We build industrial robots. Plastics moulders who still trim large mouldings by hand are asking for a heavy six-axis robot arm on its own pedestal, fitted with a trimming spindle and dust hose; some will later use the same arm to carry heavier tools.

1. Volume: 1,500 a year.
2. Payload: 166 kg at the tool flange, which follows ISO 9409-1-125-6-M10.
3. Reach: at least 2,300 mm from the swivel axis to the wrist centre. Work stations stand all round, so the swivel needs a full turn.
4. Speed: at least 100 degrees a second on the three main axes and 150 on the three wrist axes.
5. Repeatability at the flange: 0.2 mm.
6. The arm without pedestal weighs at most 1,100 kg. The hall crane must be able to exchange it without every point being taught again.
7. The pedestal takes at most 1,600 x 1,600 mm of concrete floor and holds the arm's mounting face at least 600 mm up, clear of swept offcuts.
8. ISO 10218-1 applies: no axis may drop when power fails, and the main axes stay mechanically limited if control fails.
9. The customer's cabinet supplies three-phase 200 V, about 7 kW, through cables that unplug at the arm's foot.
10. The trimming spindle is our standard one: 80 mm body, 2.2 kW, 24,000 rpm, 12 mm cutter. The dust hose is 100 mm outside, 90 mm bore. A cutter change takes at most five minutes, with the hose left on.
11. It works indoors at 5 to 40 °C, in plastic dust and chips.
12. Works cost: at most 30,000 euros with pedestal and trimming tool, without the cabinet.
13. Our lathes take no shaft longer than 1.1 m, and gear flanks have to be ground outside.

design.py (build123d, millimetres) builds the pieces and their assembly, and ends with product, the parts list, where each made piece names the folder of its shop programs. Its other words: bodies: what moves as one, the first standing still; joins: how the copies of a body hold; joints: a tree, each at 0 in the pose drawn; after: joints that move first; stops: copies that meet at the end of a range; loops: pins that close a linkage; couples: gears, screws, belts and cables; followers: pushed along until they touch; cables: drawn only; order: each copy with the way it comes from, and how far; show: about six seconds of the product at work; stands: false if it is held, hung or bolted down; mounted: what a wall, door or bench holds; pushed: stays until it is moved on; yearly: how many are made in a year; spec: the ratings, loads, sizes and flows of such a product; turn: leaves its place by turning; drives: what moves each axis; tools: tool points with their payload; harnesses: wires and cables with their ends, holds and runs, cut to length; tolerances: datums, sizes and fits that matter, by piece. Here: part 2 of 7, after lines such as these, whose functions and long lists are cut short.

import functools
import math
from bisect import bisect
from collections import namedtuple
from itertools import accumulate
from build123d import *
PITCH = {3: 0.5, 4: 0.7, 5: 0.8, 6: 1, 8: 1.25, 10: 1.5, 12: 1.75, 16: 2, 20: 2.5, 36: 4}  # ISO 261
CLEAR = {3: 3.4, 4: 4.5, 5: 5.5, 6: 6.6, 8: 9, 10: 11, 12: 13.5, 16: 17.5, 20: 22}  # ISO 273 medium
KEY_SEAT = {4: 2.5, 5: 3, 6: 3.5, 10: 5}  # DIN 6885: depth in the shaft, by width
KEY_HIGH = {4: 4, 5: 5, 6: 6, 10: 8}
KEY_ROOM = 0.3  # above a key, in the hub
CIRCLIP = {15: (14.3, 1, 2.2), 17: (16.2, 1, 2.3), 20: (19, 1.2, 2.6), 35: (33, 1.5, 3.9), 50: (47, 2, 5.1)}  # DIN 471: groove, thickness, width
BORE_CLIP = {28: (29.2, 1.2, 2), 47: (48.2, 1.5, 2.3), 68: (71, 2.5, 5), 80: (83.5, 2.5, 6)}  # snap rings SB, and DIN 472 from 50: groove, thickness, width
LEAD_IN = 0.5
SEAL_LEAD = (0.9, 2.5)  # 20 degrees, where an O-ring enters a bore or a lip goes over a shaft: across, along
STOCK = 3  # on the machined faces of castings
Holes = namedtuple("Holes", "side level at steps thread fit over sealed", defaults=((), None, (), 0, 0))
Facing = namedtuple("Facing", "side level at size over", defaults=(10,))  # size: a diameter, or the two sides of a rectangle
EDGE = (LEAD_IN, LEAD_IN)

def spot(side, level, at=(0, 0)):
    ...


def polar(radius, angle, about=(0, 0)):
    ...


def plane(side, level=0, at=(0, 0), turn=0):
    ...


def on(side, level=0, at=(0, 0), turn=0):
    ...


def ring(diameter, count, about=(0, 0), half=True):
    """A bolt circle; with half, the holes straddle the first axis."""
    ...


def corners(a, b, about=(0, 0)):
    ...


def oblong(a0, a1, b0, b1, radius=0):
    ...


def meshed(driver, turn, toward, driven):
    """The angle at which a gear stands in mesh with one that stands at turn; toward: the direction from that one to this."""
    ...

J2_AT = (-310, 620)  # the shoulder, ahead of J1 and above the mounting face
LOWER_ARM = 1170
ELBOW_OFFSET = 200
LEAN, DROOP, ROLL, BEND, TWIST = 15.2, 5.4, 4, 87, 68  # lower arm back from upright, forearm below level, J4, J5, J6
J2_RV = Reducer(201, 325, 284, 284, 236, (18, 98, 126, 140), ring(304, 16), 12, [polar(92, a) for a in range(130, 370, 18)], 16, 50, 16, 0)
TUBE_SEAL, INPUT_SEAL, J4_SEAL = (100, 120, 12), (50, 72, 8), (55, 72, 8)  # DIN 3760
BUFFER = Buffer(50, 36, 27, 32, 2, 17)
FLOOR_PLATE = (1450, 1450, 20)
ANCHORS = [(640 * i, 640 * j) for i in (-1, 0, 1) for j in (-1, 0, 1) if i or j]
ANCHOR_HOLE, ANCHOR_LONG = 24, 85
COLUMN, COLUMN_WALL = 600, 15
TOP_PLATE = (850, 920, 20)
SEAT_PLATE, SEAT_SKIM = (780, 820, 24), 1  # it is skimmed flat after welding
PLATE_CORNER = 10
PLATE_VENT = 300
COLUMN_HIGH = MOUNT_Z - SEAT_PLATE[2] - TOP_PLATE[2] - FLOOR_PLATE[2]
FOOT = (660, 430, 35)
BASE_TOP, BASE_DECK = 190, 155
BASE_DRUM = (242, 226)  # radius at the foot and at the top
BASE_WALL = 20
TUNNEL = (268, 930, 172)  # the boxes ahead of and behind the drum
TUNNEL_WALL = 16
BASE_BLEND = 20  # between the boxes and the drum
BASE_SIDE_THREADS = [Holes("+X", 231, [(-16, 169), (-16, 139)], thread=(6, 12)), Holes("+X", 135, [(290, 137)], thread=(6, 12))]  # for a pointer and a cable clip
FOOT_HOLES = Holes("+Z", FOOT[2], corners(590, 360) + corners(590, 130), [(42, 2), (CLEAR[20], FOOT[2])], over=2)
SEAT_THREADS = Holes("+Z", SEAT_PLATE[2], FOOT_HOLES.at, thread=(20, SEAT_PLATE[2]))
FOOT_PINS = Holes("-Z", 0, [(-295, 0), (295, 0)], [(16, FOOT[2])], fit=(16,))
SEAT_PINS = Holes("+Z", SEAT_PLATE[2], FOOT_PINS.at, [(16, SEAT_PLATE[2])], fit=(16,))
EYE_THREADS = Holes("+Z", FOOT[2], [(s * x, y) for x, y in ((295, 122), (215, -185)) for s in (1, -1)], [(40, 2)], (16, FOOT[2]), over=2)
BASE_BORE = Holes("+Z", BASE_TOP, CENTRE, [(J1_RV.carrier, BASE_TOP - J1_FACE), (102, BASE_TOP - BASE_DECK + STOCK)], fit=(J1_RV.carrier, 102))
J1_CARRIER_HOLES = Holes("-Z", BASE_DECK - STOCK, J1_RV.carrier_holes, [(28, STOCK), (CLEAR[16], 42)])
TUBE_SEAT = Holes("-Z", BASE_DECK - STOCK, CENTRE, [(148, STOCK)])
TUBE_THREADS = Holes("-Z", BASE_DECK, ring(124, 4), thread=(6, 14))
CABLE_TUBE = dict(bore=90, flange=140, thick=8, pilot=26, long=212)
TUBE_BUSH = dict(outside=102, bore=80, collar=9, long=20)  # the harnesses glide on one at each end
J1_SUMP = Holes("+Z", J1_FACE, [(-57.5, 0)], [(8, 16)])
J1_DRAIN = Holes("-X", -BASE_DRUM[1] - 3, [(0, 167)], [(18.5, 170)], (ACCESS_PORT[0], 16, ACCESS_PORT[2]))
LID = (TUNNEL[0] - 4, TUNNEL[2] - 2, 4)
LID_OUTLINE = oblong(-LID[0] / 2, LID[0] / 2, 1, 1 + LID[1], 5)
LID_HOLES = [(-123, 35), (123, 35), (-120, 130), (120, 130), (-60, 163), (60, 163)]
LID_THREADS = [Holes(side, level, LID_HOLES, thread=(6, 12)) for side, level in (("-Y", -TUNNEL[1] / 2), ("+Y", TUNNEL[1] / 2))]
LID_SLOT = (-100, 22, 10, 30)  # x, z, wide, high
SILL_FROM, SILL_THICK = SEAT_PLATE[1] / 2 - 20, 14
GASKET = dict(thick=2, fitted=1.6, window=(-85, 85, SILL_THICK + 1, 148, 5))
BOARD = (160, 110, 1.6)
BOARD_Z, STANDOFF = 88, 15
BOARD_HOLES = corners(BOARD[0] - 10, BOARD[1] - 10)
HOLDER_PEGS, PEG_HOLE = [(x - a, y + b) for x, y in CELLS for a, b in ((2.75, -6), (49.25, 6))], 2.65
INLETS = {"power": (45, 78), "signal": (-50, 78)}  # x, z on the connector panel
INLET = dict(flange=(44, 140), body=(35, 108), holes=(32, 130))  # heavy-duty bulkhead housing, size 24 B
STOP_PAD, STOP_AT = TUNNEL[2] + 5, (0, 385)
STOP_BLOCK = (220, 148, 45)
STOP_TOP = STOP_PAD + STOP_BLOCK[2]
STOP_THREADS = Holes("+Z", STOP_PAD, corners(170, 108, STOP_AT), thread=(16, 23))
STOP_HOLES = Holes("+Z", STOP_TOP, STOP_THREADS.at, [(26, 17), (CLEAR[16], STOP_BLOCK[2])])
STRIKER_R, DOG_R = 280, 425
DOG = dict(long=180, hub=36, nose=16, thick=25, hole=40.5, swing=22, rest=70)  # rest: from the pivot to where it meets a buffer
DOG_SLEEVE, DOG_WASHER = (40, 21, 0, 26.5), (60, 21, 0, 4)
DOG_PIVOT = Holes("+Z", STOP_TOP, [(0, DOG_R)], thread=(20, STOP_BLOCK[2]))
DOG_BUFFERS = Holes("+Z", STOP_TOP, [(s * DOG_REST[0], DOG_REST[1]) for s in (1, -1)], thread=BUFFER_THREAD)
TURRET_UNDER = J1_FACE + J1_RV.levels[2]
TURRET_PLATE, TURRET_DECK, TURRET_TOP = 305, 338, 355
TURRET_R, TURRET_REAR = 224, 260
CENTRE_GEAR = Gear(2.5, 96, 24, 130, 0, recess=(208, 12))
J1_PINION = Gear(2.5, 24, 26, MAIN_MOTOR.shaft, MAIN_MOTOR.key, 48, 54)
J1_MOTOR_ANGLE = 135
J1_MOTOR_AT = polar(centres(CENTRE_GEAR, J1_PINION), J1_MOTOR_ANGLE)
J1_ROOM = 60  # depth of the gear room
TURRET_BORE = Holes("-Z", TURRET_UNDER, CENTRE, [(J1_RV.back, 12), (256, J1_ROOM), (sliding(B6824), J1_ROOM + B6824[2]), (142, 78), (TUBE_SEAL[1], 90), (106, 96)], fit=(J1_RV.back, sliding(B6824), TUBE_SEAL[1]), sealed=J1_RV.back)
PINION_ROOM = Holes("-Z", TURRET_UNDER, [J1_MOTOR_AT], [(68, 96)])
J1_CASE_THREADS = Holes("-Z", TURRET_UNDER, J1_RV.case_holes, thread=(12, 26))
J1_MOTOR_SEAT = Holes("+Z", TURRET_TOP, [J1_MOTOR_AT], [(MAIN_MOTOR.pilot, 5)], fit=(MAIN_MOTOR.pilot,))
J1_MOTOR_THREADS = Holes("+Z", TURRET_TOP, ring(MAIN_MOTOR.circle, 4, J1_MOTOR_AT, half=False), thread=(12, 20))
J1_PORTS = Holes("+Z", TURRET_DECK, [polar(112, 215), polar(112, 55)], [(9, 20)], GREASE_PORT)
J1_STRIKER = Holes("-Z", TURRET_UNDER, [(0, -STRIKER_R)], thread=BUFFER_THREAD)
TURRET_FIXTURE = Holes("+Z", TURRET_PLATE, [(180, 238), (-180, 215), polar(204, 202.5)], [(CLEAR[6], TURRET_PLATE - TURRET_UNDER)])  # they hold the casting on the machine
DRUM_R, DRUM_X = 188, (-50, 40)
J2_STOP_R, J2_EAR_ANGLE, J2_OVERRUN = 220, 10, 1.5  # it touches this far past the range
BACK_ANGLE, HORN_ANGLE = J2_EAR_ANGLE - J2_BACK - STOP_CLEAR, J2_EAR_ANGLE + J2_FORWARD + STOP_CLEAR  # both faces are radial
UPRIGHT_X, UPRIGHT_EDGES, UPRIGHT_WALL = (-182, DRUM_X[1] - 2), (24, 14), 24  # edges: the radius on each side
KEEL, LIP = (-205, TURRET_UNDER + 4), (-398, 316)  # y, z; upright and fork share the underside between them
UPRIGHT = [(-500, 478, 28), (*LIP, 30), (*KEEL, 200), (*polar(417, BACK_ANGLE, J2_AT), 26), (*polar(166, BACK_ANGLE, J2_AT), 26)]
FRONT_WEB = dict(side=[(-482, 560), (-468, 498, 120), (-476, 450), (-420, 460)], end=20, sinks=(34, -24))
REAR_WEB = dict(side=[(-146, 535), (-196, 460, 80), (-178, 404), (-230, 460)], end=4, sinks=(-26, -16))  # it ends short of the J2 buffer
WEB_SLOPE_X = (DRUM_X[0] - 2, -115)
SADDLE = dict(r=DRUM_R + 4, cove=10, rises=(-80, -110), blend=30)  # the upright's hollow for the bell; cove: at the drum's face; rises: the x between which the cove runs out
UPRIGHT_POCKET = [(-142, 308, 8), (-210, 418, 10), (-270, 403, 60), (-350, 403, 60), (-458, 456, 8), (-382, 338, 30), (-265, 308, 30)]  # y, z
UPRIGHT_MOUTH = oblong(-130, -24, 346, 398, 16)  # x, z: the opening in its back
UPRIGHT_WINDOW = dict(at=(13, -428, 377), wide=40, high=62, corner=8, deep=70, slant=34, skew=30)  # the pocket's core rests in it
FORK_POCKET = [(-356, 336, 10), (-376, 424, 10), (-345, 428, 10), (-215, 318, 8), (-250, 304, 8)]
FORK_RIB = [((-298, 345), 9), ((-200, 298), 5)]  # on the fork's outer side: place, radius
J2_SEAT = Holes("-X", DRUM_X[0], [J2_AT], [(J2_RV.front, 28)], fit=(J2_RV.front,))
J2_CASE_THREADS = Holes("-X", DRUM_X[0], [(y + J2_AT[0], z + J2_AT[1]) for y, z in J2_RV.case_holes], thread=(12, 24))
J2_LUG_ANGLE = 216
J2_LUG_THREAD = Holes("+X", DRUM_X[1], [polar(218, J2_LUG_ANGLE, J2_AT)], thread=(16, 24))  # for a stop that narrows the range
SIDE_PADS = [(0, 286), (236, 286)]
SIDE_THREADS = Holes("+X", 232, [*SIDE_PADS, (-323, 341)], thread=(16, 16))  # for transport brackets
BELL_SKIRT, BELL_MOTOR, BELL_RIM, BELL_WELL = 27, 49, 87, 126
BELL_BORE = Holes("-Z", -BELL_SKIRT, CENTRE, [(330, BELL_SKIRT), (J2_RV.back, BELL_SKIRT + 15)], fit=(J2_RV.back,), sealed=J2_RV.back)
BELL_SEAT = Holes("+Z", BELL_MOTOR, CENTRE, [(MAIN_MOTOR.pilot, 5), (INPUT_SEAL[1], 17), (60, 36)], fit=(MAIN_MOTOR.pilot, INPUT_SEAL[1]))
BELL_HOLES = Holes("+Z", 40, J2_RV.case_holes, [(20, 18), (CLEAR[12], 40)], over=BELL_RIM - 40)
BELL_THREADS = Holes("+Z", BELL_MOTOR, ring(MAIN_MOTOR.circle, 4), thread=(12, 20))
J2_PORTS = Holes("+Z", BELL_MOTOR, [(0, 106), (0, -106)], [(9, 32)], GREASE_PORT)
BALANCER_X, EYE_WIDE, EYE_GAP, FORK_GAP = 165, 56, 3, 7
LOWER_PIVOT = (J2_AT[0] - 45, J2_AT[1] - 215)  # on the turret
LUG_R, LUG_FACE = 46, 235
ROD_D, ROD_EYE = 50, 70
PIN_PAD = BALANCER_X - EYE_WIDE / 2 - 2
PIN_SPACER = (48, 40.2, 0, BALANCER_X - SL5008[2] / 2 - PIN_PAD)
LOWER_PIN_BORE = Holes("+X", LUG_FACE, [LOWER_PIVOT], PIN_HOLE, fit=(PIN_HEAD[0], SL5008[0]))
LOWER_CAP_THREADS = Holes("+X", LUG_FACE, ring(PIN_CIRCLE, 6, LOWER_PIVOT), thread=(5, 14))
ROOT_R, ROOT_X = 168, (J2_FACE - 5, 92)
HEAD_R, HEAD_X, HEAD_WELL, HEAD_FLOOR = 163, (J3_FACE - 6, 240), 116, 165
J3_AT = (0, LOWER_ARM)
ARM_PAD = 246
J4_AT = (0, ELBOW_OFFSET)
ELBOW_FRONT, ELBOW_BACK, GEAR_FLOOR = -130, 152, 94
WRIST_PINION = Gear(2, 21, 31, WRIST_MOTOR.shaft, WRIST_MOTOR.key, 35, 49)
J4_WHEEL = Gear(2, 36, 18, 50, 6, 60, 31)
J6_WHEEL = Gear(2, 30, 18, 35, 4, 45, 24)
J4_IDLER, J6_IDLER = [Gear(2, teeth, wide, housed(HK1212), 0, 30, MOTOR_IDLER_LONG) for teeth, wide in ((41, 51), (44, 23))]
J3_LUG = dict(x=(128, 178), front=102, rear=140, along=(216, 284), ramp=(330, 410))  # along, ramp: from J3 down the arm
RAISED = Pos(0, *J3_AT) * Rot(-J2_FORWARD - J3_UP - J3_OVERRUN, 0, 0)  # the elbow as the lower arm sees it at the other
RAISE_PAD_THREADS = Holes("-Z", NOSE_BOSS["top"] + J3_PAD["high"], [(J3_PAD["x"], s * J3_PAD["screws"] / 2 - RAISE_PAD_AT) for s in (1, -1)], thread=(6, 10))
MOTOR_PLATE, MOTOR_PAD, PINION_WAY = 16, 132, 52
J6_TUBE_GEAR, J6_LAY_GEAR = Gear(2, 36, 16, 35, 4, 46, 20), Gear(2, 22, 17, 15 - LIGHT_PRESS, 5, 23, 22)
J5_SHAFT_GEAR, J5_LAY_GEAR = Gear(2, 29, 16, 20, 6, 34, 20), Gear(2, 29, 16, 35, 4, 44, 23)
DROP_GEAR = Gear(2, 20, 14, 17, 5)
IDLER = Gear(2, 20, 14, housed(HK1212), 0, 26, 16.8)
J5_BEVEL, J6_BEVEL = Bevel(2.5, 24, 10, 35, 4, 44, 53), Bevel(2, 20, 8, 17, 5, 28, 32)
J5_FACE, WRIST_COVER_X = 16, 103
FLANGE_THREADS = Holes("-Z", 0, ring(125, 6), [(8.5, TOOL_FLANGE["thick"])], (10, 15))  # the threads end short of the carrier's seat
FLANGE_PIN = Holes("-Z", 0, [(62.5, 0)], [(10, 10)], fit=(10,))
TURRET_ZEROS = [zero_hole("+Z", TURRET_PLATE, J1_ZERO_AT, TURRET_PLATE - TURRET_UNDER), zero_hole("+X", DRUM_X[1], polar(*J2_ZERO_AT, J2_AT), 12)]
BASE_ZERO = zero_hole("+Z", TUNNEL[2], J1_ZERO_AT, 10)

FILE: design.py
# ---------------------------------------------------------------- how the shafts stand, so that all teeth mesh
J1_ROTOR_TURN = meshed(CENTRE_GEAR, 0, J1_MOTOR_ANGLE, J1_PINION)
J5_SHAFT_TURN = meshed(J5_LAY_GEAR, 0, 180, J5_SHAFT_GEAR) + ROLL
J5_INPUT_TURN = 180 / J5_BEVEL.teeth
J4_TUBE_TURN = J6_TUBE_TURN = meshed(J6_LAY_GEAR, 0, 180, J6_TUBE_GEAR) + ROLL
J4_IDLER_TURN, J6_IDLER_TURN = meshed(J4_WHEEL, J4_TUBE_TURN, 90, J4_IDLER), meshed(J6_WHEEL, J6_TUBE_TURN, 180, J6_IDLER)
J4_ROTOR_TURN, J6_ROTOR_TURN = meshed(J4_IDLER, J4_IDLER_TURN, 90, WRIST_PINION), meshed(J6_IDLER, J6_IDLER_TURN, 180, WRIST_PINION)
DROP_TURN = 90 - BEND
CROSS_TURN = DROP_TURN + 180 / J6_BEVEL.teeth
IDLER_TURN = meshed(DROP_GEAR, DROP_TURN, 0, IDLER)
J6_INPUT_TURN = meshed(IDLER, IDLER_TURN, 0, DROP_GEAR)
BACKLASH = 0.08  # off each tooth

# ---------------------------------------------------------------- harness clamps and hose holders
CLAMP = dict(long=112, wide=34, high=44, spread=44, screws=96)
TRUNK_BORES, ARM_BORES = (26, 18), (38, 38)  # power, signal
SHEET, SHEET_R = 6, 10  # brackets: thickness, bend radius
RAIL_CLAMPS = [((156, 175), 0), ((162, -80), 20)]  # place on the turret, turn
RAIL_THREADS = Holes("+Z", TURRET_DECK, [polar(s * CLAMP["screws"] / 2, turn, at) for at, turn in RAIL_CLAMPS for s in (1, -1)], thread=(6, 14))
GUARD = dict(long=160, wide=100, high=62, thick=2, foot=22, at=(156, 56))
GUARD_THREADS = Holes("+Z", TURRET_DECK, [(GUARD["at"][0] - GUARD["wide"] / 2 - 12, GUARD["at"][1] + y) for y in (-66, 66)], thread=(6, 9))
MAST = dict(x=20, y=215, wide=60, high=315, foot=58, clamp=250)
MAST_THREADS = Holes("+Z", TURRET_PLATE, [(MAST["x"] + 40, MAST["y"] + y) for y in (-16, 16)], thread=(8, 16))
ARM_CLAMPS = [(15, 190), (15, 390)]
ARM_CLAMP_THREADS = Holes("+X", ARM_PAD, [(y + s * CLAMP["screws"] / 2, z) for y, z in ARM_CLAMPS for s in (1, -1)], thread=(6, 24))
OUTRIGGER = dict(y=44, z=690, wide=40, thick=8, start=-26, end=272, holes=30, clamp=215)  # y, z: its seat on the lower arm
OUTRIGGER_SCREWS = [s * OUTRIGGER["holes"] / 2 for s in (-1, 1)]
OUTRIGGER_THREADS = Holes("+X", HEAD_X[1], [(OUTRIGGER["y"] + y, OUTRIGGER["z"]) for y in OUTRIGGER_SCREWS], thread=(8, 28))
# Both harnesses twist over 700 of J1's axis, 260 degrees a metre at most: from a clamp under the base's deck to one above the shoulder
SWIVEL_X, SWIVEL_TOP = -CLAMP["high"] / 2, 835
HANGER = dict(z=135, wide=116, high=54, foot=146, clamp=34, across=True)
HANGER_THREADS = Holes("-Z", HANGER["z"] - STOCK, [(-154, y) for y in (-20, 20)], [(30, STOCK)], (8, 20))
SWIVEL_THREADS = Holes("+X", SWIVEL_X - OUTRIGGER["thick"], [(y - OUTRIGGER["clamp"], SWIVEL_TOP) for y in OUTRIGGER_SCREWS], thread=(8, 18))
ELBOW_BRACKET = dict(x=70, z=ELBOW_OFFSET, wide=54, high=160, foot=47, clamp=100)
BRACKET_THREADS = Holes("+Y", ELBOW_BACK + MOTOR_PLATE, [polar(105, a, J4_AT) for a in (9, -9)], thread=(8, MOTOR_PLATE))
HOSE_D, HOSE_BORE, CONDUIT_D = 100, 90, 24
HOSE_RING = (108, 2, 50)  # outside, wall, width
RING_ARM = dict(long=115, wide=56, thick=6, reach=62, holes=30)
WRIST_RING_AT, FOREARM_RING_AT = 85, 165
WRIST_RING_THREADS = Holes("+X", WRIST_COVER_X + 8, [(WRIST_RING_AT + 10 + s * RING_ARM["holes"] / 2, 0) for s in (1, -1)], thread=(6, 12))
FOREARM_RING_THREADS = Holes("+Y", 96, [(0, FOREARM_RING_AT + s * RING_ARM["holes"] / 2) for s in (1, -1)], thread=(6, 12))
STRAP = dict(wide=14, thick=3, hole=72)
CLIP = dict(wide=16, thick=1.2, hole=30, high=14)  # the conduit's clips
FOOT_SOCKET = dict(tail=30, collar=30, face=26)  # the spindle's socket at the foot; tail and face: from the middle of its clip
HOSE_RIB = dict(d=8, pitch=20, steps=5)  # the hose's spiral; steps: points to a turn
CONDUIT_WRAP = 38
HOSE_TIE = 8  # the cords that are tied round the hose
CONDUIT_LOOP = 84  # the conduit's turn round the tool changer gives J6 its slack
POST = 50  # length of the tie posts, of the posts under the arm's top clamp and of the hose strap's spacer

# ---------------------------------------------------------------- trimming tool
ADAPTER = dict(radius=85, thick=18, ear=(-108, 0), ear_r=20, spigot=6)
ADAPTER_HOLES = Holes("-Z", -ADAPTER["thick"], FLANGE_THREADS.at, [(18, 11), (CLEAR[10], ADAPTER["thick"])])
ADAPTER_PIN = Holes("-Z", -ADAPTER["thick"], FLANGE_PIN.at, [(10, ADAPTER["thick"])], fit=(10,))
CHANGER_THREADS = Holes("-Z", -ADAPTER["thick"], ring(90, 6, half=False), thread=(8, ADAPTER["thick"]))
# The changer is locked by hand: its collar, captive on the tool plate, screws onto the master plate. Each plate has a pilot and a pin
CHANGER = dict(d=(134, 128, 116), z=(-ADAPTER["thick"], -62, -100, -132), thread=(116, 2), split=-80, flange=(112, 10), neck=100, pilot=(40, 5), pin=6, pin_at=(0, 30), sunk=20)
ADAPTER_SEATS, HOLDER_SEATS = [[Holes(side, z, [at], [(d, CHANGER["pilot"][1] + 1)], fit=(d,)) for at, d in (((0, 0), CHANGER["pilot"][0]), (CHANGER["pin_at"], CHANGER["pin"]))]
                               for side, z in (("-Z", CHANGER["z"][0]), ("+Z", CHANGER["z"][3]))]
SPINDLE_Z, SPINDLE_D, SPINDLE_X, SPINDLE_NOSE = -255, 80, (-66, 170), (54, -92)
HOLDER = dict(long=96, wide=124, corner=14, ear=32, shoulder=58, neck=64, flange=14, gap=1.5, cap=56, sole=72)  # ear, shoulder and cap: from the spindle's axis
HOLDER_HOLES = Holes("-Z", SPINDLE_Z, corners(64, 40), [(15, 100), (CLEAR[8], CHANGER["z"][3] - SPINDLE_Z)])
HOLDER_THREADS = Holes("-Z", SPINDLE_Z, corners(64, 102), thread=(8, 22))
HOLDER_SIDE_THREAD = Holes("-Y", -HOLDER["neck"] / 2, [(18, -174)], thread=(6, 10))  # for a cable clip
CAP_HOLES = Holes("-Z", SPINDLE_Z - HOLDER["cap"], HOLDER_THREADS.at, [(15, 34), (CLEAR[8], HOLDER["cap"] - HOLDER["gap"])])
CAP_THREADS = Holes("-Z", CAP_HOLES.level, corners(60, 44), thread=(6, 12))
PIPE = dict(d=100, wall=3, y=-118, x=(-8, 160), clamps=(6, 132), boss=(16, 66))
CARRIER_THICK = 30
CARRIER_OUTLINE = [(-48, 36, 12), (-48, -66, 8), (-18, -80, 14), (-18, -140, 6), (146, -140, 6), (146, -98, 12), (48, -44, 20), (48, 36, 12)]
CARRIER_HOLES = Holes("-Z", 0, CAP_THREADS.at, [(11, 10), (CLEAR[6], CARRIER_THICK)])
BOSS_SEATS = Holes("+Z", CARRIER_THICK, [(x, PIPE["y"]) for x in PIPE["clamps"]], [(PIPE["boss"][0] + 1, PIPE["boss"][1] - HOLDER["cap"])])
BOSS_HOLES = Holes("-Z", 0, BOSS_SEATS.at, [(15, 10), (CLEAR[8], CARRIER_THICK - BOSS_SEATS.steps[0][1])])
CARRIER_THREADS = Holes("-Y", CARRIER_OUTLINE[3][1], [(64, CARRIER_THICK / 2), *corners(104, 14, (64, CARRIER_THICK / 2))], thread=(5, 10))  # in its edge, for a guard
NOZZLE = dict(long=148, neck=72, mouth=90, bore=62, port=54, flare=92)  # z runs from the spindle's body toward the cutter
# To change the cutter, one set screw is loosened and the nozzle is drawn off with its elbow, which slides out of the pipe's cap.
DUCT = dict(d=62, spigot=44, bend=52, press=0.1, slide=0.2)
NOZZLE_PORT = Holes("+X", NOZZLE["neck"] / 2, [(0, NOZZLE["port"])], [(DUCT["spigot"], 18)])
NOZZLE_INSERT = (7, 6, -8, 0)  # brass, M6
NOZZLE_LOCK = Holes("-X", -NOZZLE["neck"] / 2, [(0, 12)], [(NOZZLE_INSERT[0], 10)])
COLLET_FLATS, SPINDLE_FLATS = 30, 18  # for the two spanners
CUTTER = (12, 110, 35)  # diameter, length, flutes
SPINDLE_FAN = dict(room=(74, 132, 160), ducts=(8, 7, 66), inlets=(8, 11, 48))  # a fan on the shaft blows forward through ducts: count, diameter, circle
PIPE_CAP = (14, 14)  # plate, spigot
RETURN_BEND = dict(straight=70, radius=75, tail=6, ribs=10)  # ribs: their pitch
# The hose screws into a soft cuff, which a worm-drive clip clamps on the bend's spigot
HOSE_SPIGOT = 35
CUFF = dict(wall=3, web=3, socket=25, stretch=0.1)
HOSE_CLIP = (12, 0.8)  # band: width, thickness


# ---------------------------------------------------------------- features
def section(x, y0, y1, z0, z1, n, mid, slope):
    """The outline across X at x: y0 to y1 wide at height mid, z0 to z1 high. n: 2 an ellipse, 3 full, 6 nearly square; (above, below) if they differ. Both halves lean in from mid by slope, the draft."""
    y, half, edges = (y0 + y1) / 2, (y1 - y0) / 2, []
    for high, power in zip((z1 - mid, z0 - mid), n if isinstance(n, tuple) else (n, n)):
        lean = min(slope * abs(high), 0.6 * half)
        turns = [k * math.pi / 400 for k in range(401)]
        rise = [abs(math.sin(t)) ** (2 / power) if 0 < k < 400 else 0 for k, t in enumerate(turns)]
        fine = [Vector(x, y + (half - lean * r) * math.copysign(abs(math.cos(t)) ** (2 / power), math.cos(t)), mid + high * r) for t, r in zip(turns, rise)]
        run = [0, *accumulate((b - a).length for a, b in zip(fine, fine[1:]))]
        spots = [(bisect(run, s := run[-1] * k / 12) - 1, s) for k in range(1, 12)]
        points = [fine[0], *(fine[i] + (fine[i + 1] - fine[i]) * ((s - run[i]) / (run[i + 1] - run[i])) for i, s in spots), fine[-1]]
        ways = [Vector(0, -lean, way * high).normalized() * (run[-1] / 12) for way in (1, -1)]
        edges.append(Edge.make_spline(points, ways, parameters=list(range(13)), scale=False))
    return Wire(edges)


def even(rows):
    """Rows at even steps, on curves that pass through the given ones and never overshoot them: a loft through uneven sections bulges."""
    flat = [(*r[:5], *(r[5] if isinstance(r[5], tuple) else (r[5], r[5])), r[6]) for r in rows]
    steps = [math.hypot(b[0] - a[0], max(abs(v - u) for u, v in zip(a[1:5], b[1:5]))) for a, b in zip(flat, flat[1:])]
    rates = [[(v - u) / h for u, v in zip(a, b)] for a, b, h in zip(flat, flat[1:], steps)]
    slopes = [rates[0], *([2 * p * q / (p + q) if p * q > 0 else 0 for p, q in zip(a, b)] for a, b in zip(rates, rates[1:])), rates[-1]]
    out, count = [], min(max(round(sum(steps) / 50), 14), 24)
    for i in range(count):
        s, k = i * sum(steps) / (count - 1), 0
        while k < len(steps) - 1 and s > steps[k]:
            s, k = s - steps[k], k + 1
        t, h = s / steps[k], steps[k]
        r = [(1 + 2 * t) * (1 - t) ** 2 * a + t * (1 - t) ** 2 * h * p + t * t * (3 - 2 * t) * b + t * t * (t - 1) * h * q for a, b, p, q in zip(flat[k], flat[k + 1], slopes[k], slopes[k + 1])]
        out.append((*r[:5], (r[5], r[6]), r[7]))
    return out


def inside(rows, wall):
    """The rows of the room within a wall."""
    near = [(rows[max(k - 1, 0)], rows[min(k + 1, len(rows) - 1)]) for k in range(len(rows))]
    return [(r[0], *(r[i] + wall * math.hypot(1, (b[i] - a[i]) / (b[0] - a[0])) * (1 if i % 2 else -1) for i in range(1, 5)), *r[5:]) for r, (a, b) in zip(rows, near)]


def body(rows, at, draft=1.5):
    """A smooth solid through rows (x, y0, y1, z0, z1, n, mid) in the plane at."""
    return Solid.make_loft([at * section(*r, math.tan(math.radians(draft))) for r in even(rows)])


def turned(profile, at=Plane.XY, mode=Mode.ADD):
    """Revolves (radius, z) corners about the z axis of the plane; a third number rounds that corner."""
    with BuildSketch(Plane(at.origin, x_dir=at.x_dir, z_dir=-at.y_dir)) as half:
        Polygon(*[p[:2] for p in profile], align=None)
        for r, z, radius in [p for p in profile if len(p) == 3]:
            fillet(half.vertices().sort_by_distance((r, z, 0))[0], radius)
    return revolve(half.sketch, Axis(at.origin, at.z_dir), mode=mode)


def tube(outside, bore, start, end, at=Plane.XY, mode=Mode.ADD):
    return turned([(bore / 2, start), (outside / 2, start), (outside / 2, end), (bore / 2, end)], at, mode)


def outline(points, side="+Z", level=0):
    """A face through corners across an axis; a third number rounds that corner."""
    face = Face(Wire.make_polygon([spot(side, level, p) for p in points]))
    for p in [p for p in points if len(p) == 3]:
        face = face.fillet_2d(p[2], [face.vertices().sort_by_distance(spot(side, level, p))[0]])
    return face


def prism(points, side, start, end, mode=Mode.ADD, taper=0):
    face, along = outline(points, side, start), spot(side, end - start).normalized()
    return extrude(face if face.normal_at().dot(along) > 0 else -face, abs(end - start), taper=taper, mode=mode)


def belt(circles, side, level):
    """The face that a belt round the circles (place, radius) encloses; they are listed counter-clockwise."""
    edges, normals = [], []
    for (a, ra), (b, rb) in zip(circles, circles[1:] + circles[:1]):
        normals.append(math.degrees(math.atan2(b[1] - a[1], b[0] - a[0]) - math.acos((ra - rb) / math.dist(a, b))))
    for k, (a, ra) in enumerate(circles):
        (b, rb), start, sweep = circles[(k + 1) % len(circles)], normals[k - 1], (normals[k] - normals[k - 1]) % 360
        arc = [spot(side, level, polar(ra, start + sweep * t, a)) for t in (0, 0.5, 1)]
        edges += [Edge.make_three_point_arc(*arc), Edge.make_line(arc[2], spot(side, level, polar(rb, normals[k], b)))]
    return Face(Wire(edges))


def pitch(thread):
    return thread[2] if len(thread) == 3 else PITCH[thread[0]]


def mouth(holes, d):
    """The lead-in of a bore that fits: across, along."""
    return SEAL_LEAD if d == holes.sealed else EDGE


def drill(*patterns, frame=Location()):
    """Bores, counterbores and tapped holes. H7 bores have a lead-in; a tap drill runs three pitches past its thread."""
    for holes in patterns:
        steps, profile, top = list(holes.steps), [(0, holes.over)], holes.over
        if holes.thread:
            size, depth = holes.thread[:2]
            core = size - pitch(holes.thread)
            steps = sorted([s for s in steps if s[0] != core] + [(size, depth), (core, max([depth + 3 * pitch(holes.thread)] + [s[1] for s in steps]))], reverse=True)
        for d, depth in steps:
            across, along = mouth(holes, d)
            profile += [(d / 2 + across, top), (d / 2, top - along)] if d in holes.fit else [(d / 2, top)]
            profile.append((d / 2, top := -depth))
        cutter = turned(profile + [(0, top)], mode=Mode.PRIVATE)
        add([frame * on(holes.side, holes.level, at) * cutter for at in holes.at], mode=Mode.SUBTRACT)


def face_off(*facings):
    """Takes the stock off a face of a casting."""
    for side, level, at, size, over in facings:
        if isinstance(size, tuple):
            prism([(*p, 10) for p in corners(*size, at)], side, level, level + over * (1 if side[0] == "+" else -1), Mode.SUBTRACT)
        else:
            tube(size, 0, 0, over, plane(side, level, at), Mode.SUBTRACT)


def seats(holes, above=0):
    """Where the screws of a pattern bear: in their counterbores, or on a piece of this thickness."""
    sunk = holes.steps[0][1] if len(holes.steps) > 1 or (holes.steps and holes.thread and holes.steps[0][0] > holes.thread[0]) else 0
    return [on(holes.side, holes.level, at) * Pos(0, 0, above - sunk) for at in holes.at]


def bore_groove(size, at):
    """The groove of a bore circlip that lies on the plane."""
    groove, thick, _ = BORE_CLIP[size]
    tube(groove, 0, 0, thick + 0.1, at, Mode.SUBTRACT)


def flank(radius, teeth, module):
    """Half the angle that an involute tooth of 20 degrees covers at this radius."""
    pressure = math.radians(20)
    there = math.acos(min(module * teeth / 2 * math.cos(pressure) / radius, 1))
    return math.degrees((math.pi * module / 2 - BACKLASH) / (module * teeth) + math.tan(pressure) - pressure - math.tan(there) + there)


def toothed(gear):
    middle = gear.module * gear.teeth / 2
    root, tip = middle - 1.25 * gear.module, middle + gear.module
    foot, edges = max(root, middle * math.cos(math.radians(20))), []
    for k in range(gear.teeth):
        at = lambda r, s, k=k: polar(r, 360 * k / gear.teeth + s * flank(r, gear.teeth, gear.module))
        for s in (-1, 1):
            edges.append(Edge.make_three_point_arc(at(foot, s), at(middle, s), at(tip, s)))
            if foot > root:
                edges.append(Edge.make_line(at(root, s), at(foot, s)))
        edges += [Edge.make_line(at(tip, -1), at(tip, 1)), Edge.make_line(at(root, 1), at(root, -1, k + 1))]
    face = Face(Wire(edges))
    return face if face.normal_at().Z > 0 else -face


def keyway_top(bore, key):
    return bore / 2 - KEY_SEAT[key] + KEY_HIGH[key] + KEY_ROOM


def keyway(bore, key, start, end):
    prism(oblong(0, keyway_top(bore, key), -key / 2, key / 2), "+Z", start, end, Mode.SUBTRACT)


def key_body(diameter, width, long, z, mode=Mode.ADD):
    with BuildSketch(plane("+X", diameter / 2 - KEY_SEAT[width], (0, z))) as slot:
        SlotOverall(long, width, rotation=90)
    extrude(slot.sketch, KEY_HIGH[width], mode=mode)


def diameter_at(shaft, z):
    return next(d for d, end in shaft.steps if z <= end)


def shaft_profile(shaft):
    """The outside of a shaft, with its end chamfers and circlip grooves. A step lower than a lead-in is a taper."""
    points, start = [], 0
    for d, end in shaft.steps:
        points.append((d / 2, start + 1 if points and abs(points[-1][0] - d / 2) < LEAD_IN else start))
        for size, z in [c for c in shaft.clips if start < c[1] < end]:
            groove, thick, _ = CIRCLIP[size]
            points += [(d / 2, z - 0.05), (groove / 2, z - 0.05), (groove / 2, z + thick + 0.05), (d / 2, z + thick + 0.05)]
        points.append((d / 2, start := end))
    first, last, (rear, front) = points[0][0], points[-1][0], shaft.ends
    return [(first - rear[0], 0), (first, rear[1]), *points[1:-1], (last, start - front[1]), (last - front[0], start)]


def key_at(diameter, width, z):
    return on("+X", diameter / 2 - KEY_SEAT[width], (0, z), 90)


def keys_on(shaft):
    return [key_at(diameter_at(shaft, z), width, z) for width, _, z in shaft.keys]


def clips_on(shaft):
    return [Pos(0, 0, z) for _, z in shaft.clips]


# ---------------------------------------------------------------- pedestal
def make_floor_plate():
    with BuildPart() as plate:
        with BuildSketch():
            RectangleRounded(*FLOOR_PLATE[:2], PLATE_CORNER)
            Circle(PLATE_VENT / 2, mode=Mode.SUBTRACT)
            with Locations(*ANCHORS):
                Circle(ANCHOR_HOLE / 2, mode=Mode.SUBTRACT)
        extrude(amount=FLOOR_PLATE[2])
    return plate.part


def make_column_wall():
    with BuildPart() as wall:
        with BuildSketch():
            Rectangle(COLUMN - COLUMN_WALL, COLUMN_HIGH, align=Align.MIN)
        extrude(amount=COLUMN_WALL)
    return wall.part


def make_top_plate():
    with BuildPart() as plate:
        with BuildSketch():
            RectangleRounded(*TOP_PLATE[:2], PLATE_CORNER)
            Circle(PLATE_VENT / 2, mode=Mode.SUBTRACT)
            with Locations(*FOOT_HOLES.at):
                Circle(ANCHOR_HOLE / 2, mode=Mode.SUBTRACT)
        extrude(amount=TOP_PLATE[2])
    return plate.part


def make_seat_plate():
    with BuildPart() as plate:
        with BuildSketch():
            RectangleRounded(*SEAT_PLATE[:2], PLATE_CORNER)
        extrude(amount=SEAT_PLATE[2])
        drill(SEAT_THREADS, SEAT_PINS)
    return plate.part


# ---------------------------------------------------------------- base
BASE_FACES = [Facing("-Z", 0, (0, 0), (FOOT[0] + 10, TUNNEL[1] + 30)), Facing("+Z", BASE_TOP, (0, 0), 2 * BASE_DRUM[1] + 10)]
STOP_FACE = Facing("+Z", STOP_PAD, STOP_AT, (STOP_BLOCK[0] + 20, STOP_BLOCK[1] + 20), 6)
LID_FACES = [Facing(h.side, h.level, (0, TUNNEL[2] / 2), (TUNNEL[0] + 20, TUNNEL[2] + 10)) for h in LID_THREADS]
TIE_THREADS = Holes("-Z", 142, [(INLETS["power"][0] - 24, 300), (16, -300), (-75, 250), (-75, -250), (80, 270)], [(14, 2)], (6, 14), over=2)  # four tie posts and the earth stud


def base_blend(i, j, z, drum, side):
    """The section of the blend in one corner between the drum and a box."""
    x = side + BASE_BLEND
    centre = Vector(i * x, j * math.sqrt((drum + BASE_BLEND) ** 2 - x**2), z)
    return outline([(0, 0), (centre.X, centre.Y), (0, centre.Y)], "+Z", z) - Face(Wire.make_circle(BASE_BLEND, Plane(centre, x_dir=(i, 0, 0), z_dir=(0, 0, 1))))


@functools.cache
def base_skin():
    half, end = TUNNEL[0] / 2, TUNNEL[1] / 2 + STOCK + 2.5
    with BuildPart() as base:
        prism(oblong(-FOOT[0] / 2, FOOT[0] / 2, -FOOT[1] / 2, FOOT[1] / 2, 24), "+Z", -STOCK, FOOT[2], taper=3)
        fillet(base.faces().sort_by(Axis.Z)[-1].edges(), 5)
        turned([(0, -STOCK), (BASE_DRUM[0] + 20, -STOCK), (BASE_DRUM[0] + 18, FOOT[2] - 2), (BASE_DRUM[0] - 4, FOOT[2] + 12, 25), (BASE_DRUM[1], BASE_TOP + STOCK), (0, BASE_TOP + STOCK)])
        box = prism(oblong(-half - 3, half + 3, -end, end), "+Z", -STOCK, TUNNEL[2], Mode.PRIVATE, taper=1.2)
        add(box.fillet(6, box.edges().filter_by(Axis.Y).group_by(Axis.Z)[-1]))
        for i, j in corners(2, 2):
            loft([base_blend(i, j, *row) for row in ((-STOCK, BASE_DRUM[0] - 0.5, half + 2.5), (TUNNEL[2] - 6, BASE_DRUM[1] + 2, half - 1))], ruled=True)
        prism([(*p, 6) for p in corners(STOP_BLOCK[0] + 8, STOP_BLOCK[1] + 8, STOP_AT)], "+Z", TUNNEL[2] - 2, STOP_PAD + STOCK, taper=5)
    return base.part


@functools.cache
def base_room():
    inner, roof, end = TUNNEL[0] / 2 - TUNNEL_WALL, TUNNEL[2] - TUNNEL_WALL - 2, TUNNEL[1] / 2 + 30
    with BuildPart() as room:
        turned([(0, -25), (BASE_DRUM[0] - BASE_WALL + 6, -25), (BASE_DRUM[1] - BASE_WALL, BASE_DECK - STOCK, 20), (0, BASE_DECK - STOCK)])
        prism([(-inner - 2, -25), (inner + 2, -25), (inner - 7, roof, 12), (7 - inner, roof, 12)], "+Y", -end, end)
        for level, at in [(holes.level, at) for holes in (TIE_THREADS, HANGER_THREADS) for at in holes.at]:
            turned([(0, level), (13, level, 3), (18, roof + 2), (0, roof + 2)], plane("+Z", 0, at), Mode.SUBTRACT)
        for s in (1, -1):
            prism(oblong(-TUNNEL[0] / 2, TUNNEL[0] / 2, -STOCK, SILL_THICK), "+Y", s * SILL_FROM, s * (TUNNEL[1] / 2 + STOCK), Mode.SUBTRACT)
    return room.part


@functools.cache
def base_casting():
    with BuildPart() as base:
        add(base_skin())
        add(base_room(), mode=Mode.SUBTRACT)
    return base.part


def make_base():
    with BuildPart() as base:
        add(base_casting())
        face_off(*BASE_FACES, *LID_FACES, STOP_FACE)
        drill(BASE_BORE, FOOT_HOLES, EYE_THREADS, J1_CARRIER_HOLES, TUBE_SEAT, TUBE_THREADS, TIE_THREADS, STOP_THREADS, *LID_THREADS)
        drill(FOOT_PINS, HANGER_THREADS, J1_SUMP, J1_DRAIN, BASE_ZERO, *BASE_SIDE_THREADS)
        d, deep = J1_DRAIN.steps[0]
        turned([(0, -deep), (d / 2, -deep), (0, -deep - 0.3 * d)], plane(J1_DRAIN.side, J1_DRAIN.level, J1_DRAIN.at[0]), Mode.SUBTRACT)  # the drill's point opens into the sump
    return base.part


def make_stop_block():
    with BuildPart() as block:
        prism(corners(*STOP_BLOCK[:2], STOP_AT), "+Z", STOP_PAD, STOP_TOP)
        drill(STOP_HOLES, DOG_PIVOT, DOG_BUFFERS)
    return block.part


def make_stop_dog():
    with BuildPart() as dog:
        extrude(belt([((0, 0), DOG["hub"]), ((0, -DOG["long"]), DOG["nose"])], "+Z", 0), DOG["thick"], dir=(0, 0, 1))
        tube(DOG["hole"], 0, 0, DOG["thick"], mode=Mode.SUBTRACT)
    return dog.part


def make_dog_sleeve():
    return make_round(*DOG_SLEEVE)


def lid_blank():
    with BuildSketch() as blank:
        add(outline(LID_OUTLINE))
        with Locations(*LID_HOLES):
            Circle(CLEAR[6] / 2, mode=Mode.SUBTRACT)
    return blank.sketch


def make_lid_gasket():
    """It also closes the slot in the battery lid."""
    with BuildPart() as gasket:
        extrude(lid_blank(), GASKET["thick"])
        prism(oblong(*GASKET["window"]), "+Z", 0, GASKET["thick"], Mode.SUBTRACT)
    return gasket.part


def make_battery_lid():
    with BuildPart() as lid:
        with BuildSketch():
            add(lid_blank())
            with Locations(LID_SLOT[:2]):
                RectangleRounded(*LID_SLOT[2:], 2, mode=Mode.SUBTRACT)
            with Locations(*[(x, y + BOARD_Z) for x, y in BOARD_HOLES]):
                Circle(CLEAR[3] / 2, mode=Mode.SUBTRACT)
        extrude(amount=LID[2])
    return lid.part


PANEL_THREADS = Holes("+Z", LID[2], [p for x, z in INLETS.values() for p in corners(*INLET["holes"], (-x, z))], thread=(4, LID[2]))


def make_connector_panel():
    with BuildPart() as panel:
        with BuildSketch():
            add(lid_blank())
            with Locations(*[(-x, z) for x, z in INLETS.values()]):
                RectangleRounded(INLET["body"][0] + 1, INLET["body"][1] + 1, 2, mode=Mode.SUBTRACT)
        extrude(amount=LID[2])
        drill(PANEL_THREADS)
    return panel.part


def make_battery_board():
    with BuildPart() as board:
        with BuildSketch():
            Rectangle(*BOARD[:2])
            with Locations(*BOARD_HOLES):
                Circle(1.6, mode=Mode.SUBTRACT)
            with Locations(*HOLDER_PEGS):
                Circle(PEG_HOLE / 2, mode=Mode.SUBTRACT)
        extrude(amount=BOARD[2])
    return board.part


TUBE_HOLES = Holes("-Z", -CABLE_TUBE["thick"], TUBE_THREADS.at, [(CLEAR[6], CABLE_TUBE["thick"])])
TUBE_PILOT = (BASE_BORE.steps[1][0] - 0.12) / 2
CABLE_TUBE_OUT = [(CABLE_TUBE["flange"] / 2, -CABLE_TUBE["thick"]), (CABLE_TUBE["flange"] / 2, 0), (TUBE_PILOT, 0), (TUBE_PILOT, CABLE_TUBE["pilot"] - 2), (TUBE_SEAL[0] / 2, CABLE_TUBE["pilot"]),
                  (TUBE_SEAL[0] / 2, CABLE_TUBE["long"] - 4), (TUBE_SEAL[0] / 2 - 1.5, CABLE_TUBE["long"])]
CABLE_TUBE_IN = [(CABLE_TUBE["bore"] / 2 + 2, -CABLE_TUBE["thick"]), (CABLE_TUBE["bore"] / 2, 2 - CABLE_TUBE["thick"]), (CABLE_TUBE["bore"] / 2, CABLE_TUBE["long"] - 2), (CABLE_TUBE["bore"] / 2 + 2, CABLE_TUBE["long"])]


def make_cable_tube():
    with BuildPart() as guard:
        turned(CABLE_TUBE_OUT + CABLE_TUBE_IN[::-1])
        drill(TUBE_HOLES)
    return guard.part


BUSH_SEAT, BUSH_FLARE = CABLE_TUBE["bore"] / 2 + 0.05, 8
TUBE_BUSH_OUT = [(BUSH_SEAT - 1, -TUBE_BUSH["long"]), (BUSH_SEAT, 2 - TUBE_BUSH["long"]), (BUSH_SEAT, 0), (TUBE_BUSH["outside"] / 2, 0), (TUBE_BUSH["outside"] / 2, TUBE_BUSH["collar"])]

def make_cable_tube_bush():
    with BuildPart() as bush:
        turned([*TUBE_BUSH_OUT, (TUBE_BUSH["bore"] / 2, TUBE_BUSH["collar"], BUSH_FLARE), (TUBE_BUSH["bore"] / 2, -TUBE_BUSH["long"])])
    return bush.part


# ---------------------------------------------------------------- turret
TURRET_FACES = [Facing("-Z", TURRET_UNDER, (0, -30), (2 * TURRET_R + 30, 2 * TURRET_REAR + 80)), Facing("+Z", TURRET_TOP, (-72, 78), (330, 320)), Facing("+Z", TURRET_DECK, (153, 44), (134, 340), 6),
                Facing("+Z", TURRET_PLATE, (MAST["x"] + 28, MAST["y"]), (72, 76), 6), Facing("+X", LUG_FACE, LOWER_PIVOT, 90)]
DRUM_FACE = Facing("-X", DRUM_X[0], J2_AT, 2 * DRUM_R + 4, 12)


@functools.cache
def turret_plate():
    """The swivel plate with the roof of its gear room, the motor pad, the lobe for the J1 stop and the harness rail."""
    low = TURRET_UNDER - STOCK
    with BuildPart() as plate:
        loft([belt([((0, 0), TURRET_R + 2 - d), ((TURRET_R - 24, TURRET_REAR - 24), 24 - d), ((-130, TURRET_REAR - 80), 80 - d)], "+Z", z) for z, d in ((low, 0), (TURRET_PLATE - 3, 2), (TURRET_PLATE, 5))], ruled=True)
        turned([(0, low + 10), (170, low + 10), (166, TURRET_PLATE - 1), (142, TURRET_DECK, 14), (84, TURRET_DECK), (76, TURRET_TOP + STOCK), (0, TURRET_TOP + STOCK)])
        prism([(*polar(138, J1_MOTOR_ANGLE + 45 + 90 * k, J1_MOTOR_AT), 40) for k in range(4)], "+Z", low, TURRET_TOP + STOCK, taper=2)
        extrude(belt([((0, -STRIKER_R), 36), ((-20, -150), 110)], "+Z", low), TURRET_PLATE + 4 - low, dir=(0, 0, 1), taper=2)
        prism(oblong(85, 219, -122, 200, 16), "+Z", low, TURRET_DECK + STOCK, taper=2)
        prism(oblong(MAST["x"] - 4, MAST["x"] + 61, MAST["y"] - 35, MAST["y"] + 35, 8), "+Z", TURRET_PLATE - 5, TURRET_PLATE + STOCK, taper=5)
        for y, _ in SIDE_PADS:
            prism(oblong(195, SIDE_THREADS.level, y - 22, y + 22, 5), "+Z", low, TURRET_PLATE + 4, taper=1.5)
    return plate.part


def turret_fork():
    """The boss and the outer lug for the balancer's pin."""
    pivot, (y, z) = plane("+X", 0, LOWER_PIVOT), LOWER_PIVOT
    slot = (BALANCER_X - EYE_WIDE / 2 - EYE_GAP, BALANCER_X + EYE_WIDE / 2 + FORK_GAP)
    with BuildPart() as fork:
        prism([(y - 68, z + 114, LUG_R - 1), (LIP[0] + 16, LIP[1], 30), (KEEL[0], KEEL[1] + 2, 200), (-130, KEEL[1] + 2, 12), (-130, 324, 12), (-195, 330, 80)], "+X", DRUM_X[1] - 20, LUG_FACE - STOCK)
        fillet(fork.faces().sort_by(Axis.X)[-1].edges(), 6)
        tube(2 * ROD_EYE + 12, 0, *slot, pivot, Mode.SUBTRACT)
        prism(oblong(y - 90, y + 110, z - 62, z + 90), "+X", *slot, Mode.SUBTRACT)
        turned([(0, LUG_FACE - 12), (43, LUG_FACE - 12), (40, LUG_FACE + STOCK), (0, LUG_FACE + STOCK)], pivot)
        extrude(belt(FORK_RIB, "+X", LUG_FACE - 4), 4, dir=(1, 0, 0), taper=40)
        turned([(0, DRUM_X[1] - 8), (LUG_R + 19, DRUM_X[1] - 8), (LUG_R + 19, UPRIGHT_X[1] - 1), (LUG_R, DRUM_X[1] + 2, 22), (LUG_R - 4, DRUM_X[1] + 44), (0, DRUM_X[1] + 44)], pivot)
        tube(2 * ROOT_R + 10, 0, DRUM_X[1], slot[0], plane("+X", 0, J2_AT), Mode.SUBTRACT)
        tube(PIN_SPACER[0], 0, slot[0], PIN_PAD + STOCK, pivot)
    return fork.part


def turret_drum():
    """The ring for the J2 reducer, with the lug in front, the stop's horn and the seat of the harness bar."""
    horn = [polar(170, HORN_ANGLE, J2_AT), (*polar(J2_STOP_R + 16, HORN_ANGLE, J2_AT), 6), (*polar(J2_STOP_R + 16, HORN_ANGLE + 8, J2_AT), 20), polar(170, HORN_ANGLE + 26, J2_AT)]
    (front, top), (back, _) = SWIVEL_THREADS.at
    with BuildPart() as drum:
        turned([(0, DRUM_X[0] - STOCK), (DRUM_R, DRUM_X[0] - STOCK), (DRUM_R - 2, DRUM_X[1], 8), (0, DRUM_X[1])], plane("+X", 0, J2_AT))
        lug = extrude(belt([(J2_LUG_THREAD.at[0], 22), (polar(160, J2_LUG_ANGLE + 4, J2_AT), 50)], "+X", 0), DRUM_X[1], dir=(1, 0, 0), mode=Mode.PRIVATE)
        add(lug.fillet(12, lug.faces().sort_by(Axis.X)[0].edges()))
        prism(horn, "+X", 0, DRUM_X[1])
        prism([polar(DRUM_R - 12, 82, J2_AT), polar(DRUM_R - 12, 26, J2_AT), (back + 20, top + 20, 16), (front - 16, top + 20, 16)], "+X", SWIVEL_THREADS.level - SWIVEL_THREADS.thread[1], SWIVEL_THREADS.level)
    return drum.part


def drum_webs():
    start, toe = WEB_SLOPE_X
    with BuildPart() as webs:
        for web in (FRONT_WEB, REAR_WEB):
            slope = Vector(toe - start, *web["sinks"])
            prism(web["side"], "+X", start, web["end"])
            extrude(outline(web["side"], "+X", start), slope.length, dir=slope.normalized())
    return webs.part


@functools.cache
def turret_upright():
    """The drum on its hollow pedestal, whose brow reaches under the motor's bell and runs on into the fork."""
    shoulder, window = plane("+X", 0, J2_AT), UPRIGHT_WINDOW
    cove_r, (low, high) = DRUM_FACE.size / 2 + SADDLE["cove"], SADDLE["rises"]
    with BuildPart() as upright:
        prism(UPRIGHT, "+X", *UPRIGHT_X)
        for k, radius in zip((0, -1), UPRIGHT_EDGES):
            fillet(upright.faces().sort_by(Axis.X)[k].edges(), radius)
        add(drum_webs())
        turned([(0, -200), (SADDLE["r"], -200), (SADDLE["r"], high), (cove_r, low, SADDLE["blend"]), (cove_r, DRUM_X[0], SADDLE["cove"]), (0, DRUM_X[0])], shoulder, Mode.SUBTRACT)
        add([turret_drum(), turret_fork()])
        prism(UPRIGHT_POCKET, "+X", UPRIGHT_X[0] + UPRIGHT_WALL, UPRIGHT_X[1] - UPRIGHT_WALL - 6, Mode.SUBTRACT)
        prism(UPRIGHT_MOUTH, "+Y", -220, -120, Mode.SUBTRACT)
        prism(FORK_POCKET, "+X", 0, 104, Mode.SUBTRACT)
        tube(BUFFER.stud + 20, 0, TURRET_PLATE - 5, TURRET_PLATE + 20, plane("+Z", 0, *J1_STRIKER.at))
        with BuildSketch(Pos(window["at"]) * Rot(90 + window["slant"], window["skew"], 0)):
            RectangleRounded(window["wide"], window["high"], window["corner"])
        extrude(amount=window["deep"] / 2, both=True, mode=Mode.SUBTRACT)
        turned([(0, -60), (J2_RV.front / 2 - STOCK, -60), (J2_RV.front / 2 - STOCK, -26), (J2_RV.front / 2 + 4, -19), (J2_RV.front / 2 + 6, 45), (0, 45)], shoulder, Mode.SUBTRACT)
    return upright.part


def turret_room():
    low = TURRET_UNDER - STOCK
    with BuildPart() as room:
        turned([(0, low - 25), (126, low - 25), (124, low), (120, TURRET_UNDER + J1_ROOM - STOCK), (48, TURRET_UNDER + J1_ROOM - STOCK), (46, TURRET_TOP + 25), (0, TURRET_TOP + 25)])
        turned([(0, low - 24), (182, low - 24), (180, TURRET_UNDER + 17), (177, TURRET_UNDER + 20), (0, TURRET_UNDER + 20)])
        for angle in (-18, 0, 18):
            turned([(0, low), (39, low), (37, TURRET_UNDER + J1_ROOM - 3), (32, TURRET_UNDER + J1_ROOM + 2), (0, TURRET_UNDER + J1_ROOM + 2)], plane("+Z", 0, polar(140, J1_MOTOR_ANGLE + angle)))
    return room.part


@functools.cache
def turret_casting():
    with BuildPart() as turret:
        add(turret_plate())
        add(turret_upright())
        add(turret_room(), mode=Mode.SUBTRACT)
    return turret.part


def make_turret():
    with BuildPart() as turret:
        add(turret_casting())
        face_off(*TURRET_FACES, DRUM_FACE)
        drill(TURRET_BORE, PINION_ROOM, J1_CASE_THREADS, J1_MOTOR_SEAT, J1_MOTOR_THREADS, J1_PORTS, RAIL_THREADS, GUARD_THREADS, MAST_THREADS, TURRET_FIXTURE)
        drill(J1_STRIKER, J2_SEAT, J2_CASE_THREADS, J2_LUG_THREAD, SIDE_THREADS, LOWER_PIN_BORE, LOWER_CAP_THREADS, SWIVEL_THREADS, *TURRET_ZEROS)
    return turret.part


BELL_FACES = [Facing("-Z", -BELL_SKIRT, (0, 0), 2 * DRUM_R + 10), Facing("+Z", BELL_MOTOR, (0, 0), 2 * BELL_WELL - 12, 12)]


BELL_WAIST = 17


def shoulder_bell_casting():
    low = -BELL_SKIRT - STOCK
    with BuildPart() as bell:
        turned([(0, BELL_WAIST), (136, BELL_WAIST, 3), (139, -STOCK), (160, -STOCK, 3), (162, low), (DRUM_R - 0.5, low), (DRUM_R + 0.5, BELL_WAIST), (DRUM_R - 2, 48, 66), (BELL_WELL + 16, BELL_RIM, 10), (BELL_WELL, BELL_RIM, 4),
                (BELL_WELL - 4, BELL_MOTOR + STOCK, 5), (0, BELL_MOTOR + STOCK)])
    return bell.part


def make_shoulder_bell():
    with BuildPart() as bell:
        add(shoulder_bell_casting())
        face_off(*BELL_FACES)
        drill(BELL_BORE, BELL_SEAT, BELL_HOLES, BELL_THREADS, J2_PORTS)
    return bell.part


# ---------------------------------------------------------------- lower arm and balancer
ARM_FACES = [Facing("-X", ROOT_X[0], (0, 0), 2 * ROOT_R + 10, 12), Facing("-X", HEAD_X[0], J3_AT, 2 * HEAD_R + 10, 12),
             Facing("+X", HEAD_X[1], J3_AT, 2 * HEAD_R, 12), Facing("+X", HEAD_X[1], (OUTRIGGER["y"], OUTRIGGER["z"]), (80, 60)), Facing("+X", ARM_PAD, (20, 350), (160, 420))]


def pad(level, at, long, wide, deep=30):
    """A raised seat on the arm's outer side."""
    prism(oblong(at[0] - long / 2, at[0] + long / 2, at[1] - wide / 2, at[1] + wide / 2, 12), "+X", level - deep, level + STOCK, taper=6)


def beyond(holes, frame, reach=200):
    """The room in front of the face that a pattern lies on."""
    return frame * on(holes.side, holes.level, holes.at[0]) * Solid.make_cylinder(reach, reach)


def j3_lugs():
    """A band round the arm's inner side: a flat for the nose's pad in front, and a sloping seat for the other pad behind."""
    (near, far), (crest, toe) = ([LOWER_ARM - s for s in J3_LUG[k]] for k in ("along", "ramp"))
    with BuildPart() as lugs:
        prism(oblong(*J3_LUG["x"], toe, near, 4), "+Y", 0, J3_LUG["rear"], taper=1.2)
        prism([(60, toe - 20), (J3_LUG["rear"], crest + 10), (J3_LUG["rear"], toe - 20)], "+X", *J3_LUG["x"], Mode.SUBTRACT)
        add(beyond(RAISE_PAD_THREADS, RAISED), mode=Mode.SUBTRACT)
        prism(oblong(*J3_LUG["x"], far, near, 4), "+Y", 0, -J3_LUG["front"], taper=1.2)
    return lugs.part
